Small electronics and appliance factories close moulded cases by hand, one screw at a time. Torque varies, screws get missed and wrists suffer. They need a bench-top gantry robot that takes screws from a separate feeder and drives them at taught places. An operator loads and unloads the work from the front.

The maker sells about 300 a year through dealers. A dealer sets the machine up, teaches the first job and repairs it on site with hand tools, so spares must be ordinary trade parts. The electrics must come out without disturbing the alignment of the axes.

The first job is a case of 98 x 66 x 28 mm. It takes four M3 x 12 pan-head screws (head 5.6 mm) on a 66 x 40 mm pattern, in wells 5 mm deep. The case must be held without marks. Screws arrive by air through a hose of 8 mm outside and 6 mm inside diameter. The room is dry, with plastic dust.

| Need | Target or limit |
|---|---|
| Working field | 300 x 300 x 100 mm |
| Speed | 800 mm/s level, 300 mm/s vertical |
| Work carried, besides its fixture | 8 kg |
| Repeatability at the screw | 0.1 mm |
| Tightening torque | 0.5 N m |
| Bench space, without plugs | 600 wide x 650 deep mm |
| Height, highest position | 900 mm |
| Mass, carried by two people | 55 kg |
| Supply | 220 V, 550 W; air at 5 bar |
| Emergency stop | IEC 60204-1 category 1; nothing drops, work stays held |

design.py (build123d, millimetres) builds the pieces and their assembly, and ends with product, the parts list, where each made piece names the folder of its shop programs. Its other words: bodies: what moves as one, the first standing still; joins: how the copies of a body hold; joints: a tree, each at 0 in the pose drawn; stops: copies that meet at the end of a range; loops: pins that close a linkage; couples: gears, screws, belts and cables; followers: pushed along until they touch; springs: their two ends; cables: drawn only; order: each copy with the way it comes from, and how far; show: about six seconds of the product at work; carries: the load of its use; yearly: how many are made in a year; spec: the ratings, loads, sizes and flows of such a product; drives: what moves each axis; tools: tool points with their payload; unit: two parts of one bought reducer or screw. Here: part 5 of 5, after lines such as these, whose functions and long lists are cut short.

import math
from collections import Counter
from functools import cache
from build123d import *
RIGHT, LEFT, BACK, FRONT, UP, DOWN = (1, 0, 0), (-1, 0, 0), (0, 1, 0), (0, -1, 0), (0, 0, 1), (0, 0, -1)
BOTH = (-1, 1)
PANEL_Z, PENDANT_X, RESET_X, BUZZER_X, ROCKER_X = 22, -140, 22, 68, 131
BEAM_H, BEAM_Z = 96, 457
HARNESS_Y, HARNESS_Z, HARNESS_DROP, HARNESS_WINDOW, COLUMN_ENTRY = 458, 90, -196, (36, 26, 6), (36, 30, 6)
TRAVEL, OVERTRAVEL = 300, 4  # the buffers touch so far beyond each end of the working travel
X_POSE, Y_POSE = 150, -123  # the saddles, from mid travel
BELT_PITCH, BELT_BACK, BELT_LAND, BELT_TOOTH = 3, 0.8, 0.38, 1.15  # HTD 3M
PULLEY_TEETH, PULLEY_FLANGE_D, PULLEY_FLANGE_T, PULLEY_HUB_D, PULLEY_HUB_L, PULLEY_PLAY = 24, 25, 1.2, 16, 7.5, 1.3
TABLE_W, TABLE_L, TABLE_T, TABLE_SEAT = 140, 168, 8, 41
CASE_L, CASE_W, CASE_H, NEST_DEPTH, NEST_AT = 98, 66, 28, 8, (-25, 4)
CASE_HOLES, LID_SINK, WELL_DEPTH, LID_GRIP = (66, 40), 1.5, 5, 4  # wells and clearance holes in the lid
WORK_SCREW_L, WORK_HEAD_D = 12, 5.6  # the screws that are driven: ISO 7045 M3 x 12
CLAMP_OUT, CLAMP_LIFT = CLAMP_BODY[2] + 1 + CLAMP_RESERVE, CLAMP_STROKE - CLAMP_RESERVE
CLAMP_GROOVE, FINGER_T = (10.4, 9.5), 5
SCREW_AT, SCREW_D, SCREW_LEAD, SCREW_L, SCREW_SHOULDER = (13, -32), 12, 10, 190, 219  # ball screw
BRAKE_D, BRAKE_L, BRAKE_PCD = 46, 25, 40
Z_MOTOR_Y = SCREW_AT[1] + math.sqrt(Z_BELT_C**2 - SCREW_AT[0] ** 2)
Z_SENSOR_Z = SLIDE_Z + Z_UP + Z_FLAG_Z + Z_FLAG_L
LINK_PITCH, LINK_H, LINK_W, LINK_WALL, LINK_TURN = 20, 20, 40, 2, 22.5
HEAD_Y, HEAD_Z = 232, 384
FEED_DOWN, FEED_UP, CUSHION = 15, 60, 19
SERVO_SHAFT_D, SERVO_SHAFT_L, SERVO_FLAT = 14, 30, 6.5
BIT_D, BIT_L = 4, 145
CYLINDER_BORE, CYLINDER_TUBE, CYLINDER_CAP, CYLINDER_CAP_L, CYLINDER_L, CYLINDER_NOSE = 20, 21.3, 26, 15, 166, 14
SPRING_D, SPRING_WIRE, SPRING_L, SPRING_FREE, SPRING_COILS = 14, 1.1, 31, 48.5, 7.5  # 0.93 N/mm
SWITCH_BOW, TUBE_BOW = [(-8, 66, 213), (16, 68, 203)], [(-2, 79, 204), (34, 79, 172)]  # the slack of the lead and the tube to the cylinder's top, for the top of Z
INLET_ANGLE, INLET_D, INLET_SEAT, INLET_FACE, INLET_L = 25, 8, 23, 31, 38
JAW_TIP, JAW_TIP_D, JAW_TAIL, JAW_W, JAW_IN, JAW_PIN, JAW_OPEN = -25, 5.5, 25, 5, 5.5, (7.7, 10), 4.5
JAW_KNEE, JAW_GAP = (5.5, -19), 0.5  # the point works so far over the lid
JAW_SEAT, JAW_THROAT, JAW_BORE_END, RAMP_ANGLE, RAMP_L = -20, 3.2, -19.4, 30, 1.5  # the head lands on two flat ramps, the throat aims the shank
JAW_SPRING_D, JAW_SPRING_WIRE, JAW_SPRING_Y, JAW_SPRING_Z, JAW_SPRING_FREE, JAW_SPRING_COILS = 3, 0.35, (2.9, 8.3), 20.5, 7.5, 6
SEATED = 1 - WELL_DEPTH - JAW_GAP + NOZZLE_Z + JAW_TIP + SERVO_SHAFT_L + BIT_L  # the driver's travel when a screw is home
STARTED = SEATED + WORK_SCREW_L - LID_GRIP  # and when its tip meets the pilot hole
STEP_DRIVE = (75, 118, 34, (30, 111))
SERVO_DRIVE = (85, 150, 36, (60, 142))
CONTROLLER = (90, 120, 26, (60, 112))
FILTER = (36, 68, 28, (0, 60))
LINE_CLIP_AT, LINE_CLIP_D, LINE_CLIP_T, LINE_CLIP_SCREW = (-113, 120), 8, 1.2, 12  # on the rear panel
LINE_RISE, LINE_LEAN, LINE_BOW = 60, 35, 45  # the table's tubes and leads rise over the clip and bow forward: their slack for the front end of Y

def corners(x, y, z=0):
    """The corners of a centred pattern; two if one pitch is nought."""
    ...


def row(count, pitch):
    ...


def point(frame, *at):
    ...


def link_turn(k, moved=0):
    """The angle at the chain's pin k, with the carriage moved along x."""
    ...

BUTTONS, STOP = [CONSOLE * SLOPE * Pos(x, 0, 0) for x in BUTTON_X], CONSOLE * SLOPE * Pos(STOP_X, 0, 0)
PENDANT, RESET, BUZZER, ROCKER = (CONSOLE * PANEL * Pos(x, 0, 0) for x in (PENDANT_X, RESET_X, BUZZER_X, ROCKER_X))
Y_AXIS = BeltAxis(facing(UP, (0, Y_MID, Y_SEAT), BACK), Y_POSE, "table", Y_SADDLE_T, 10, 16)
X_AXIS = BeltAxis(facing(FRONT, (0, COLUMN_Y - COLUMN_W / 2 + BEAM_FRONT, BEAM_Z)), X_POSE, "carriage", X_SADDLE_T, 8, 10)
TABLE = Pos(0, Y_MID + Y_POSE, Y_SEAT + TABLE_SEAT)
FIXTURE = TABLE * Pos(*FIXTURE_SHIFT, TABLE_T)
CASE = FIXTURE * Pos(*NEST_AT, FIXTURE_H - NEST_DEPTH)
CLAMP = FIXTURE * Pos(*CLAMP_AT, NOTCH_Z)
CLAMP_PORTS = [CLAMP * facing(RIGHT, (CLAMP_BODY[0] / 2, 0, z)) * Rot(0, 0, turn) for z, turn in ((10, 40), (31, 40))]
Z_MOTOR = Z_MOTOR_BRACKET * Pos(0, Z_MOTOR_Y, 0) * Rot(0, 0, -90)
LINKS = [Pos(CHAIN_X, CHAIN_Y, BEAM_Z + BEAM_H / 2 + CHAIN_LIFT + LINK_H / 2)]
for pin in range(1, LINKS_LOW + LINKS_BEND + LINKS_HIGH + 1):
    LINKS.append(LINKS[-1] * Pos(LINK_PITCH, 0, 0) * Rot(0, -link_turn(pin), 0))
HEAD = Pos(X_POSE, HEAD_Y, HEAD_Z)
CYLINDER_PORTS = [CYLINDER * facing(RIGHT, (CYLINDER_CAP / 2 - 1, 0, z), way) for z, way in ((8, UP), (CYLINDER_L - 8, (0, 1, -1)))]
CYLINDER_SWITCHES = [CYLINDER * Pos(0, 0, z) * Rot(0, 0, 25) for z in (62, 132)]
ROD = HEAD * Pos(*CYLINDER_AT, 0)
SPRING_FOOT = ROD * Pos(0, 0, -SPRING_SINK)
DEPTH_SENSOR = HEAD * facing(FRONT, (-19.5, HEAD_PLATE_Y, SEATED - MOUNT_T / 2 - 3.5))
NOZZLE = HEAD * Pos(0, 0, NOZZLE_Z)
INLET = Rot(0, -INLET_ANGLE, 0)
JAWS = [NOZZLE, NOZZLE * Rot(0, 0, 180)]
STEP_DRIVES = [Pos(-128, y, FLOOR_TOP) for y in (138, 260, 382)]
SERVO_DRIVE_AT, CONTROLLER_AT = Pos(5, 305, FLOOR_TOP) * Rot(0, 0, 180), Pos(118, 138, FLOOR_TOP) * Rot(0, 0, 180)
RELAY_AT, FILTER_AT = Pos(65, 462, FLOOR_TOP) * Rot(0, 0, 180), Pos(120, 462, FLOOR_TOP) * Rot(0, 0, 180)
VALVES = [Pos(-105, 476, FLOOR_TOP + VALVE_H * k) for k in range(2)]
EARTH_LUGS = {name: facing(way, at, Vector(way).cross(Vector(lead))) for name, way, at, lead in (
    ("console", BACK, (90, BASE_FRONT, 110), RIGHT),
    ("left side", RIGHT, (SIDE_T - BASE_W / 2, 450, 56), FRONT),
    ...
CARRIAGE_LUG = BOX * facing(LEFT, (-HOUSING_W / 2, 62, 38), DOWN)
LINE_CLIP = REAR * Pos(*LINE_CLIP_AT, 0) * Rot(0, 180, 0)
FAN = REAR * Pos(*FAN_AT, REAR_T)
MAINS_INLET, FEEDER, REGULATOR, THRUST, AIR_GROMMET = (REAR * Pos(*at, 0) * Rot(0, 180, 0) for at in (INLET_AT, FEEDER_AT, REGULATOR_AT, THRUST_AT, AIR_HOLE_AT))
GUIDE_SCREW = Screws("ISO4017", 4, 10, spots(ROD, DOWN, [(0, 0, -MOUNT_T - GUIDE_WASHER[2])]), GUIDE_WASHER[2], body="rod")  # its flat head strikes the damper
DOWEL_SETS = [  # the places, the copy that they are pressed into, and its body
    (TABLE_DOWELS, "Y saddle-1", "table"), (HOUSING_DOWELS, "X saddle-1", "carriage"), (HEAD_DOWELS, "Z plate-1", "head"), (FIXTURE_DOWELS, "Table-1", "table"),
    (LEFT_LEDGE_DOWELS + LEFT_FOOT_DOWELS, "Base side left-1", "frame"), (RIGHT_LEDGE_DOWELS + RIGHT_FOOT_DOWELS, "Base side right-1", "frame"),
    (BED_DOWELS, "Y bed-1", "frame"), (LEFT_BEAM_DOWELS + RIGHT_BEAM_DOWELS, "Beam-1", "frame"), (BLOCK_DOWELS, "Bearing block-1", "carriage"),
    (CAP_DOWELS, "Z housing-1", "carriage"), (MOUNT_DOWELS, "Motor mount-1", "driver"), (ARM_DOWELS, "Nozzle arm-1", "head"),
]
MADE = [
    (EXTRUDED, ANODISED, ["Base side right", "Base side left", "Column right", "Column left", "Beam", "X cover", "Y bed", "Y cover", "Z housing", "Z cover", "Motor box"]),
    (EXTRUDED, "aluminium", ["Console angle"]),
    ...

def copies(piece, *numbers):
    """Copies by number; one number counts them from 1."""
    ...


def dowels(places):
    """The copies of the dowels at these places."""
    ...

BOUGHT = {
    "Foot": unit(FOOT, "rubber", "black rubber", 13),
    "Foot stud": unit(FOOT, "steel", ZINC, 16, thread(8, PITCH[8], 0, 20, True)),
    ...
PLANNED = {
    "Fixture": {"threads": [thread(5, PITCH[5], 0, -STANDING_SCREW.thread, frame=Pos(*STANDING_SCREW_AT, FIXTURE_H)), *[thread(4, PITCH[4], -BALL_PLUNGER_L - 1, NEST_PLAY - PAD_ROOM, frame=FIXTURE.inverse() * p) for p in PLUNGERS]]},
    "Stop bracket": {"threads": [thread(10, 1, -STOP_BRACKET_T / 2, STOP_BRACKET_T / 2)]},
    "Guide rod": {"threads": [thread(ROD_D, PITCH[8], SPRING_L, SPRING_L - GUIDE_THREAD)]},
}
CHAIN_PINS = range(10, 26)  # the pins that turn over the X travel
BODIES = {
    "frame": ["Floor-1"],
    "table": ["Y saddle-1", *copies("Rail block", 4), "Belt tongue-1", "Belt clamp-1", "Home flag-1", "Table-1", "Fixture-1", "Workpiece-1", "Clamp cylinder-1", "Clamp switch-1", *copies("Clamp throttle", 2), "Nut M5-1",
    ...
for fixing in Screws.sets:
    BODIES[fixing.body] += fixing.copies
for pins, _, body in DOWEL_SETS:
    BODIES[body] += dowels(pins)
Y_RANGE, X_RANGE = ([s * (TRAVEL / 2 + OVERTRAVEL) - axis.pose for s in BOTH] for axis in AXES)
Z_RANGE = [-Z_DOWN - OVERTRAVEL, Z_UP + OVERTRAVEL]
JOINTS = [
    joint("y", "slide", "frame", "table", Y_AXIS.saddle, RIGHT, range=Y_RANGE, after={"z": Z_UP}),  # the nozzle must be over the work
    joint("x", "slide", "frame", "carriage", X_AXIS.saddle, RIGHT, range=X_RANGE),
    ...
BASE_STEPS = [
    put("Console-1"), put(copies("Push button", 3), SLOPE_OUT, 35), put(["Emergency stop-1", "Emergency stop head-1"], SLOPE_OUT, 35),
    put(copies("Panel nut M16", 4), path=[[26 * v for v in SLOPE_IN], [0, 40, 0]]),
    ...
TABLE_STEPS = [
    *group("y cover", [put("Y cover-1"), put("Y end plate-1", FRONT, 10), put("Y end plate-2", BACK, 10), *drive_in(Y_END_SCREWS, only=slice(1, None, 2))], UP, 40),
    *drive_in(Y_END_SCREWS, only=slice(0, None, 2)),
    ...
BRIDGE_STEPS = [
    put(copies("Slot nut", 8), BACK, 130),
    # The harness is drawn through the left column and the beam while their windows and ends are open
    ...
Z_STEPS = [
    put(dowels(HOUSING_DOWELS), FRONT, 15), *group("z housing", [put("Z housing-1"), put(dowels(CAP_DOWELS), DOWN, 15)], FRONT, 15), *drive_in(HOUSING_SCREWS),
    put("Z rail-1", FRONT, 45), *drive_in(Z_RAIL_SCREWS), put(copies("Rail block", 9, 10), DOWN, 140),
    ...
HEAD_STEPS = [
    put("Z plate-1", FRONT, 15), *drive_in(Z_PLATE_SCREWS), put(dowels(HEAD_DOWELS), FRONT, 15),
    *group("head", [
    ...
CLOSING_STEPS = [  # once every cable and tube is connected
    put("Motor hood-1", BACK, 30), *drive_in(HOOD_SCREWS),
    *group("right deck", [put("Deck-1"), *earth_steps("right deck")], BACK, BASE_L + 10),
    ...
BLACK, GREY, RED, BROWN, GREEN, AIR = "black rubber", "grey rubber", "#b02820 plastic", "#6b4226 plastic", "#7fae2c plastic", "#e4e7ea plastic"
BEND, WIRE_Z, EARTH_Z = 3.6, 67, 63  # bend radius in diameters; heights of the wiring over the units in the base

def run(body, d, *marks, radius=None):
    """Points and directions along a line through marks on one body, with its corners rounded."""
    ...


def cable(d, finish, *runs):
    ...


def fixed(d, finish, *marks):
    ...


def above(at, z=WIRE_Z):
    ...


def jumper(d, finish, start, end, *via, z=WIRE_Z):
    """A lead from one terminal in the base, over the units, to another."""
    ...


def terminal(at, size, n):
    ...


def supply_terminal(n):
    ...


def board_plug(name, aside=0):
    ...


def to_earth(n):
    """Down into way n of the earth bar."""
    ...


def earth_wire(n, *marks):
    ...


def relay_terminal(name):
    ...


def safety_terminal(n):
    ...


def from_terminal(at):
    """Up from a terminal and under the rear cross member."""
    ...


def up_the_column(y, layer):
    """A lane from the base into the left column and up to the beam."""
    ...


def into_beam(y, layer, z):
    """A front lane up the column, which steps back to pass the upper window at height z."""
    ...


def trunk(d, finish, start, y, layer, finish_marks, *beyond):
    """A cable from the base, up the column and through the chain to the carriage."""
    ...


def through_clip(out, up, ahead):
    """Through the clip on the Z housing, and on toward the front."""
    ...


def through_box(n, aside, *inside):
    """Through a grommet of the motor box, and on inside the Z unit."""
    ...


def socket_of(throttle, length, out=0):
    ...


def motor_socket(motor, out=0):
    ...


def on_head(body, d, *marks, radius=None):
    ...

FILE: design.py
def behind_base(d, *inside, lane):
    """Out through the rear grommet and up through the line clip, which lies behind the table's travel and makes the slack bow upward."""
    x, y, z = point(LINE_CLIP, lane[0], 0, LINE_CLIP_D / 2 + LINE_CLIP_T + lane[1])
    below = run("frame", d, *inside, (inside[-1][0], y + 16, inside[-1][2]), (x, y + 16, 66), (x, y, z - 20), (x, y, z), radius=18)
    return below[:-1] + run("frame", d, (x, y, z), (x, y, z + 15), (x - LINE_LEAN, y, z + LINE_RISE), (x + 10, y - 55, z + LINE_RISE), radius=LINE_BOW)


DRIVE_Z, DRIVE_X, DRIVE_Y = STEP_DRIVES
VALVE_PORTS = [[point(valve, x, 21, 9) for x in row(2, 15)] for valve in VALVES]
ROCKER_TABS = [[point(ROCKER, x, 0, -deep) for deep in (17, 48)] for x in (-6, 6)]
MAINS_CABLES = [
    fixed(5, BROWN, *[point(MAINS_INLET, 0, 0, z) for z in (-24, -48)], above(terminal(FILTER_AT, FILTER, -0.5), 80), terminal(FILTER_AT, FILTER, -0.5)),
    fixed(5, BROWN, terminal(FILTER_AT, FILTER, 1.5), above(terminal(FILTER_AT, FILTER, 1.5)), (ROCKER_X - 6, 72, WIRE_Z), *ROCKER_TABS[0][::-1]),
    fixed(5, BROWN, *ROCKER_TABS[1], (ROCKER_X + 6, 72, WIRE_Z), above(supply_terminal(4)), supply_terminal(4)),
    jumper(5, BROWN, supply_terminal(3), relay_terminal("mains in")),
    jumper(5, BROWN, relay_terminal("mains out"), terminal(SERVO_DRIVE_AT, SERVO_DRIVE, -5.5), (38, 398), (-32.5, 398)),
]
ACROSS = [(-125, 402, EARTH_Z), (168, 402, EARTH_Z)]
EARTH_ROUTES = {
    "console": [(146, 46, 110), (146, 46, EARTH_Z), ACROSS[1]],
    "left side": [(-165, 402, EARTH_Z), ACROSS[1]],
    "beam": [*into_beam(-9, 5.5, 464)[::-1], (-125, 449, 93.5), *ACROSS],
    "left deck": [(-122, 440, 100), *ACROSS],
    "right deck": [(130, 440, 100), (145, 440, EARTH_Z)],
    "right side": [(168, 470, 90)],
    "left column": [*up_the_column(12, -3)[::-1], (-125, 470, 85), *ACROSS],
    "rear panel": [],
}
EARTH_TERMINALS = [(terminal(FILTER_AT, FILTER, 0.5),), (supply_terminal(2),), (terminal(SERVO_DRIVE_AT, SERVO_DRIVE, -4.5), (60, 402, EARTH_Z))]
EARTH_CABLES = [
    earth_wire(13, *[point(MAINS_INLET, -8, 9, z) for z in (-24, -38)]),
    *[earth_wire(n, start, above(start, EARTH_Z), *via) for n, (start, *via) in enumerate(EARTH_TERMINALS, len(EARTH_LUGS))],
    trunk(2.5, GREEN, [*to_earth(11)[::-1], *ACROSS[::-1], (-125, HARNESS_Y, 93.5)], 0, 5.5, [point(CARRIAGE_LUG, 0, y, 2) for y in (-27, -16)]),
    *[earth_wire(n, *[point(lug, 0, y, 2) for y in (-16, -28)], *EARTH_ROUTES[name]) for n, (name, lug) in enumerate(EARTH_LUGS.items())],
]
RAIL_CABLES = [
    jumper(5, RED, supply_terminal(-4), relay_terminal("24 V in")),
    jumper(5, RED, relay_terminal("24 V out"), terminal(DRIVE_Y, STEP_DRIVE, 4), (38, 436), (38, 404), (-50, 404), z=60),
    *[jumper(5, RED, terminal(a, STEP_DRIVE, -4), terminal(b, STEP_DRIVE, 4), z=59) for a, b in ((DRIVE_Y, DRIVE_X), (DRIVE_X, DRIVE_Z))],
    jumper(5, RED, supply_terminal(-2), board_plug("supply")),
    jumper(4, RED, board_plug("logic"), terminal(CONTROLLER_AT, CONTROLLER, -4)),
    *[fixed(1.5, colour, board_plug("fan", aside), above(board_plug("fan", aside), 70), *[point(FAN, 29, y, z) for z in (40, 15)]) for colour, aside, y in ((RED, 1, -10), (BLACK, -1, -13))],
    jumper(4, RED, board_plug("safety relay"), safety_terminal(1)),
    jumper(4, RED, safety_terminal(3), relay_terminal("coil and mirror"), (50, 396)),
    fixed(4, RED, *[point(STOP, 0, 0, z) for z in (-28, -54)], above(safety_terminal(-1), 70), safety_terminal(-1)),
]
SIGNAL_CABLES = [
    *[jumper(4, GREY, terminal(CONTROLLER_AT, CONTROLLER, n), terminal(at, STEP_DRIVE, -2), z=70) for n, at in ((0, DRIVE_Z), (-1, DRIVE_X), (-2, DRIVE_Y))],
    jumper(4, GREY, terminal(CONTROLLER_AT, CONTROLLER, -3), terminal(SERVO_DRIVE_AT, SERVO_DRIVE, 5.5), (-32.5, 200)),
    jumper(4, GREY, terminal(SERVO_DRIVE_AT, SERVO_DRIVE, 4.5), terminal(CONTROLLER_AT, CONTROLLER, 3)),
    fixed(3, GREY, *[point(RESET, 0, 0, z) for z in (-24, -50)], (RESET_X, 75, 60), above(safety_terminal(-2), 60), safety_terminal(-2)),
    jumper(3, GREY, safety_terminal(-3), board_plug("stopped")),
    jumper(6, GREY, terminal(CONTROLLER_AT, CONTROLLER, 2), board_plug("controller")),
    fixed(4, GREY, *[point(PENDANT, 0, 0, z) for z in (-9, -58)], (0, 62, WIRE_Z), above(terminal(CONTROLLER_AT, CONTROLLER, 4)), terminal(CONTROLLER_AT, CONTROLLER, 4)),
    *[fixed(3, GREY, *[point(at, 0, 0, z) for z in (-24, -60)], above(board_plug(name), 60), board_plug(name)) for name, at in zip(("start", "home", "feed", "buzzer"), (*BUTTONS, BUZZER))],
    *[fixed(3, GREY, point(at, 55, -11, 9), point(at, 55, -40, 9), (-60, 392, 64), above(board_plug(name), 64), board_plug(name)) for name, at in zip(("clamp valve", "feed valve"), VALVES)],
    fixed(4, GREY, *[point(FEEDER, 0, 0, z) for z in (-10, -30)], (42, 486, 64), (42, 400, 64), above(board_plug("feeder"), 64), board_plug("feeder")),
    fixed(3, GREY, *[point(Y_AXIS.sensor, *at) for at in ((3, -4.5, 6), (22, -4.5, 6), (22, -4.5, -14), (50, -4.5, -25))], above(board_plug("y home"), 60), board_plug("y home")),
    fixed(3, GREY, *from_terminal(board_plug("x home")), *into_beam(-12, 2.6, 452), *[point(X_AXIS.sensor, *at) for at in ((22, -4.5, -20), (22, -4.5, 6), (3, -4.5, 6))]),
]
MOTOR_CABLES = [
    fixed(5, BLACK, terminal(DRIVE_Y, STEP_DRIVE, 1), above(terminal(DRIVE_Y, STEP_DRIVE, 1), 64), motor_socket(Y_AXIS.motor, 22), motor_socket(Y_AXIS.motor)),
    fixed(5, BLACK, *from_terminal(terminal(DRIVE_X, STEP_DRIVE, 1)), *into_beam(-13, -3, BEAM_Z), (105, 460, BEAM_Z), motor_socket(X_AXIS.motor, 12), motor_socket(X_AXIS.motor)),
    trunk(5, BLACK, from_terminal(terminal(DRIVE_Z, STEP_DRIVE, 1)), 5.5, -3, [*through_box(0, 2), motor_socket(Z_MOTOR)]),
    trunk(3, BLACK, from_terminal(board_plug("brake")), -8.4, 2.6, through_box(0, -2.8, (-33.5, Z_MOTOR_Y - 4.8, 197), (-32, 7, 197), (33.5, 7, 200), (33.5, -19, 200), (33.5, -24, BRAKE_L))),
    trunk(3, BLACK, from_terminal(board_plug("z home")), -5.2, 2.6, through_box(1, 0, (-28, 22, 255), (-28, -30.5, 255), (-28, -30.5, Z_SENSOR_Z + 1))),
]
HEAD_CABLES = [
    trunk(6, BLACK, from_terminal(terminal(SERVO_DRIVE_AT, SERVO_DRIVE, -2.5)), -0.5, -3, [*through_clip(15, -2, 55), point(HEAD, -46, 36, 222)], on_head("driver", 6, (-12, -72, 156), (-10, -62, 137), (-10, -62, 104))),
    trunk(6, BLACK, from_terminal(terminal(SERVO_DRIVE_AT, SERVO_DRIVE, -0.5)), -7, -3, [*through_clip(8.5, -5, 55), point(HEAD, -39, 36, 218)], on_head("driver", 6, (-6, -58, 148), (-4, -44, 130), (-4, -44, 102))),
    cable(5, BLACK, on_head("driver", 5, (-10, -62, 104), (-10, -62, 70), (-12, -72, -8), (-10, -34.5, -8), (-10, -34.5, 52))),
    cable(5, BLACK, on_head("driver", 5, (-4, -44, 102), (-4, -44, 65), (10, -72, 20), (10, -72, -14), (10, -34.5, -14), (10, -34.5, 26))),
    trunk(3, BLACK, from_terminal(board_plug("depth")), -2, 2.6, [*through_clip(4, -6, 42), point(HEAD, -53, 84, 180)], on_head("head", 3, (-48, 62, 90), (-48, 62, 36), (-19.5, 62, 20), point(HEAD.inverse() * DEPTH_SENSOR, 0, 5, 3))),
    *[trunk(2, GREY, from_terminal(board_plug(name)), y, 5.5, through_clip(3, up, 45),
            run("head", 2, *[point(HEAD, *p) for p in bow], *[point(at, 0, CYLINDER_TUBE / 2 + 2.5 + out, z) for out, z in ((14, 20), (0, 20), (0, 11))]))
      for name, y, up, at, bow in zip(("down switch", "up switch"), (-3, -6), (2, 5), CYLINDER_SWITCHES, ([], SWITCH_BOW))],
    trunk(4, AIR, [VALVE_PORTS[1][0], (-112.5, 511, 50), (-120, 511, 90)], 6, 2.6, [*through_clip(15, 5, 51), point(HEAD, -20, 78, 235)],
          run("head", 4, point(HEAD, 30, 75, 250), point(HEAD, 82, 68, 250), socket_of(CYLINDER_PORTS[0], 24, 25), socket_of(CYLINDER_PORTS[0], 24), radius=30)),
    trunk(4, AIR, [point(THRUST, x, 0, -20) for x in (18, 42)], 1.7, 2.6, [*through_clip(9, 3, 48), point(HEAD, -36, 80, 228)],
          run("head", 4, *[point(HEAD, *p) for p in TUBE_BOW], socket_of(CYLINDER_PORTS[1], 24, 28), socket_of(CYLINDER_PORTS[1], 24), radius=20)),
]
AIR_TUBES = [
    fixed(6, AIR, *[point(REGULATOR, 0, 0, z) for z in (-10, -40)], point(VALVES[0], -49, 0, 42)),
    fixed(4, AIR, VALVE_PORTS[1][1], (-97.5, 511, 50), (-97.5, 511, 76), *[point(THRUST, 0, y, z) for y, z in ((-24, -50), (0, -50), (0, -35))]),
]
TABLE_CABLES = [
    *[cable(4, AIR, behind_base(4, port, lane=(-2 * s, 0)), run("table", 4, point(FIXTURE, 64 + 2 * s, 104, 66), socket_of(at, 22, out), socket_of(at, 22), radius=25))
      for s, port, at, out in zip(BOTH, VALVE_PORTS[0], CLAMP_PORTS[::-1], (18, 42))],
    *[cable(1.4, BLACK, behind_base(1.4, pin, above(pin), (s - 105, 506, WIRE_Z), (s - 105, 506, 42), lane=(0, 3 * s)),
            run("table", 1.4, point(FIXTURE, 58 + s, 104, 62), *[point(CLAMP * Pos(*CLAMP_GROOVE), s, y, z) for y, z in ((40, 42), (0, 56), (0, 40))]))
      for s, pin in zip(BOTH, (board_plug("clamp switch", aside) for aside in (0, 2.5)))],
]


def move(seconds, **to):
    return {"move": to, "seconds": seconds}


def traverse(start, end, seconds):
    """A straight move from one (x, y) to another, in steps in which the chain rolls on by one link."""
    (x0, y0), (x1, y1) = start, end
    marks = [x0, *sorted((x for x in range(0, -TRAVEL, -2 * LINK_PITCH) if min(x0, x1) < x < max(x0, x1)), reverse=x1 < x0), x1]
    steps = []
    for last, x in zip(marks, marks[1:]):
        chain = {f"chain {k}": link_turn(k, x) - link_turn(k) for k in CHAIN_PINS if min(link_turn(k, x), link_turn(k, last)) < LINK_TURN}
        steps.append({**move(seconds * (x - last) / (x1 - x0), x=x, y=y0 + (y1 - y0) * (x - x0) / (x1 - x0), **chain), "steady": True})
    return steps


def drive_screw(count):
    """Z sets the screw's tip into the lid, the rod runs down against the spring, and the spring follows the screw home. The screw isn't drawn"""
    turned_before = 1080 * count
    return [
        move(0.3, z=OVER_WORK), move(0.25, feed=STARTED, spindle=turned_before + 270), move(0.1, feed=-FEED_DOWN, cushion=STARTED + FEED_DOWN, spindle=turned_before + 450),
        move(0.45, cushion=SEATED + FEED_DOWN, spindle=turned_before + 1080), move(0.4, z=70, feed=FEED_UP, cushion=0),
    ]

WELLS = [(x - X_POSE, HEAD_Y - y) for x, y, _ in (point(CASE, *p) for p in corners(*CASE_HOLES))]  # the joint values that bring the bit over each screw
OVER_WORK = point(CASE, 0, 0, CASE_H - LID_SINK + JAW_GAP)[2] - point(NOZZLE, 0, 0, JAW_TIP)[2]  # z, with the jaws just over the lid
BELT_RATIO = -360 / (PULLEY_TEETH * BELT_PITCH)
product = {
    "name": "Desktop screw locking gantry robot",
    "yearly": 300,
    "pieces": {**{name: {"folder": name.lower().replace(" ", "_"), "material": material, "finish": finish, **PLANNED.get(name, {})} for material, finish, names in MADE for name in names}, **BOUGHT},
    "bodies": BODIES,
    "joins": [
        ["Workpiece-1", "Fixture-1", "rests"], ["Mains switch-1", "Console-1", "snap"], ["Inlet tube-1", "Nozzle body-1", "glue"], ["Nozzle body-1", "Nozzle arm-1", "clamp"],
        *[[pin, "Nozzle body-1", "press"] for pin in copies("Jaw pin", 2)],
        *[[pin, holder, "press"] for pins, holder, _ in DOWEL_SETS for pin in dowels(pins)],
        *[[f"Slot cover-{n}", f"Base side {side}-1", "snap"] for n, side in enumerate(("left", "left", "right", "right"), 1)],
        *[[f"Idler outer ring-{n}", f"Idler pulley-{(n + 1) // 2}", "press"] for n in (1, 2, 3, 4)],
        ["Foot inner ring-1", "Ball screw-1", "press"], ["Harness grommet-1", "Base side left-1", "snap"], ["Column grommet-1", "Column left-1", "snap"], ["Beam grommet-1", "Beam-1", "snap"],
        ["Clamp switch-1", "Clamp cylinder-1", "press"],  # its own grub screw wedges it in the groove
        ["Finger pad-1", "Clamp finger-1", "press"],
        *[[f"Chain link-{n}", f"Chain link-{n + 1}", "linked"] for n in range(1, CHAIN_PINS[0])],  # pinned like the others, but they always lie on the beam
    ],
    "joints": JOINTS,
    "stops": [
        *[{"joint": name, "at": at, "between": [f"Buffer-{n}", end]}
          for n, (name, at, end) in enumerate(zip("yyxxzz", Y_RANGE + X_RANGE + Z_RANGE, (*copies("Y end plate", 2), "Column left-1", "Column right-1", "Z bottom cap-1", "Z top cap-1")), 1)],
        {"joint": "feed", "at": -FEED_DOWN, "between": ["Piston rod-1", "Feed cylinder-1"]},
        {"joint": "feed", "at": FEED_UP, "between": ["Motor mount-1", "Stop bolt-1"]},
        {"joint": "cushion", "at": 0, "between": ["Motor mount-1", "Guide washer-1"]},
        {"joint": "cushion", "at": CUSHION, "between": ["Motor mount-1", "Guide rod-1"]},
    ],
    "loops": [{"between": [f"link {CHAIN_PINS.stop}", "carriage"], "at": point(LINKS[CHAIN_PINS.stop]), "axis": list(FRONT)}],
    "couples": [
        # The tongue is no wheel: it is clamped into the belt's straight run, which moves 72 mm a turn
        *[{"follows": f"{a} motor", "drive": a, "ratio": BELT_RATIO, "between": [f"Drive pulley-{n}", f"Belt tongue-{n}"], "belt": f"Long belt-{n}"} for n, a in enumerate("yx", 1)],
        *[{"follows": f"{a} idler", "drive": f"{a} motor", "between": [f"Idler pulley-{n}", f"Drive pulley-{n}"], "belt": f"Long belt-{n}"} for n, a in enumerate("yx", 1)],
        {"follows": "z screw", "drive": "z", "ratio": -360 / SCREW_LEAD, "between": ["Ball screw-1", "Ball nut-1"], "unit": True},
        {"follows": "z motor", "drive": "z screw", "between": ["Z pulley-1", "Z pulley-2"], "belt": "Z belt-1"},
    ],
    "followers": [
        {"joint": "damper", "between": ["Damper plunger-1", *GUIDE_SCREW.copies], "toward": 1},
        *[{"joint": name, "between": [f"Jaw-{n}", "Bit-1"], "toward": -1} for n, name in enumerate(("rear jaw", "front jaw"), 1)],
    ],
    "springs": [
        {"copy": "Driver spring-1", "from": ["driver", point(SPRING_FOOT)], "to": ["rod", point(ROD, 0, 0, SPRING_L)]},
        *[{"copy": f"Jaw spring-{n}", "from": ["head", point(JAWS[n - 1], 0, JAW_SPRING_Y[0], JAW_SPRING_Z)], "to": [body, point(JAWS[n - 1], 0, JAW_SPRING_Y[1], JAW_SPRING_Z)]} for n, body in enumerate(("rear jaw", "front jaw"), 1)],
    ],
    # Steppers: rated from the torque left at full speed on 24 V (0.6 N m at 667 rpm, 0.21 at 1800), peak from the holding torque. Cylinders: at 5 bar.
    "drives": [
        {"joint": "y", "by": ["Stepper-1", "Stepper shaft-1"], "rated": 52, "peak": 105, "speed": 800},
        {"joint": "x", "by": ["Stepper-2", "Stepper shaft-2"], "rated": 52, "peak": 105, "speed": 800},
        {"joint": "z", "by": ["Stepper-3", "Stepper shaft-3"], "rated": 120, "peak": 680, "speed": 300, "brake": True},
        {"joint": "feed", "by": ["Feed cylinder-1", "Piston rod-1"], "rated": 110, "peak": 157, "speed": 300},
        {"joint": "spindle", "by": ["Spindle motor-1", "Spindle shaft-1"], "rated": 0.64, "peak": 1.9, "speed": 18000},
        {"joint": "clamp", "by": ["Clamp cylinder-1", "Clamp rods-1"], "rated": 60, "peak": 86, "speed": 100},
    ],
    "tools": [{"on": "Bit-1", "at": point(HEAD, 0, 0, -SERVO_SHAFT_L - BIT_L), "payload_kg": 1.5}, {"on": "Table-1", "at": point(TABLE, 0, 0, TABLE_T), "payload_kg": 8}],
    # Rails
    #   220 V, 5 A slow fuse: inlet - filter - two-pole rocker - power supply; on through two poles of the stop relay to the servo drive (2.5 A).
    #   Earth, 1.5 mm2: inlet - earth bar on the floor - an unbroken wire each to filter, supply, servo drive, console, base sides, decks, rear panel,
    #   left column, beam and, through the chain, the carriage. The spindle motor's earth core ends on the servo drive's earth terminal.
    #   24 V, 14.6 A, 1.5 mm2 from the power supply: through the stop relay's third pole to the stepper drives (8.4 A at most), and unswitched to the interface board.
    #   On the board a 1 A fuse feeds controller (0.2 A), fan (0.1 A) and safety relay with the stop relay's coil (0.2 A); a 2 A fuse feeds sensors, buttons and outputs.
    #   Safe 24 V: from the 2 A fuse through a delayed contact of the safety relay to the brake, the feed valve and the enable inputs of the four drives.
    # Loads
    #   Y, X and Z steppers, 2.8 A: a 4.2 A drive each, 4 x 0.5 mm2; Y direct, X through column and beam, Z through the chain.
    #   Spindle, 1.5 A and 4.5 A peak: servo drive, 4 x 0.75 mm2 with earth to the 4-way plug; its encoder by a screened cable to the 9-way plug; both through the chain.
    #   Z brake (0.3 A), feed valve, clamp valve and buzzer: one MOSFET output each on the interface board, 2 cores.
    #   Three home sensors and the depth sensor (3 cores), three cylinder switches and three buttons (2 cores): inputs of the interface board.
    #   After 0.3 s one delayed contact drops the stop relay and the other the safe rail: the drives are dead, the brake closes, the bit lifts, the work stays clamped.
    #   Power returns only with the reset button, which lies in the safety relay's start circuit in series with the stop relay's mirror contact.
    #   Controller: step, direction and enable to each stepper drive, 20 cores to the interface board, RS232 to the pendant socket.
    #   Spindle control: one cable takes enable, run, direction and the 0 to 10 V torque and speed limits to the servo drive; a second brings back torque reached,
    #   alarm and encoder pulses. A screw ends on torque, and is good if the depth sensor has switched and its turns lie in their window.
    # Air, 5 bar: filter regulator - manifold - two valves - throttles - cylinders. The thrust regulator holds the down stroke to 2.5 bar (79 N).
    # The piston lands before the cushion is used up, so only spring and driver's weight press the bit: 43 N at the first thread, 35 N when the screw is home.
    "cables": MAINS_CABLES + EARTH_CABLES + RAIL_CABLES + SIGNAL_CABLES + MOTOR_CABLES + HEAD_CABLES + TABLE_CABLES + AIR_TUBES,
    "order": BASE_STEPS + TABLE_STEPS + BRIDGE_STEPS + Z_STEPS + HEAD_STEPS + CLOSING_STEPS,
    "show": [
        move(0.6, z=70, feed=FEED_UP), *traverse((0, 0), WELLS[3], 0.9), *drive_screw(0), *traverse(WELLS[3], WELLS[0], 0.5), *drive_screw(1),
        *traverse(WELLS[0], (X_RANGE[0] + OVERTRAVEL, Y_RANGE[0] + OVERTRAVEL), 0.9), move(0.4, clamp=CLAMP_LIFT),
    ],
    "carries": [{"on": ["Table-1"], "newtons": 80}],
    "spec": {
        "grams": 48000,
        "volts": 220, "watts": 550,
        # A separate feeder blows each screw down a hose that sticks in the inlet tube's socket
        "flows": [{"of": "air", "bar": 0.5, "in": point(NOZZLE * INLET, 0, 0, INLET_SEAT + INLET_L - 2), "out": point(NOZZLE, 0, 0, JAW_SEAT + 4), "open": {"feed": FEED_UP}, "bore": WORK_HEAD_D}],
    },
}
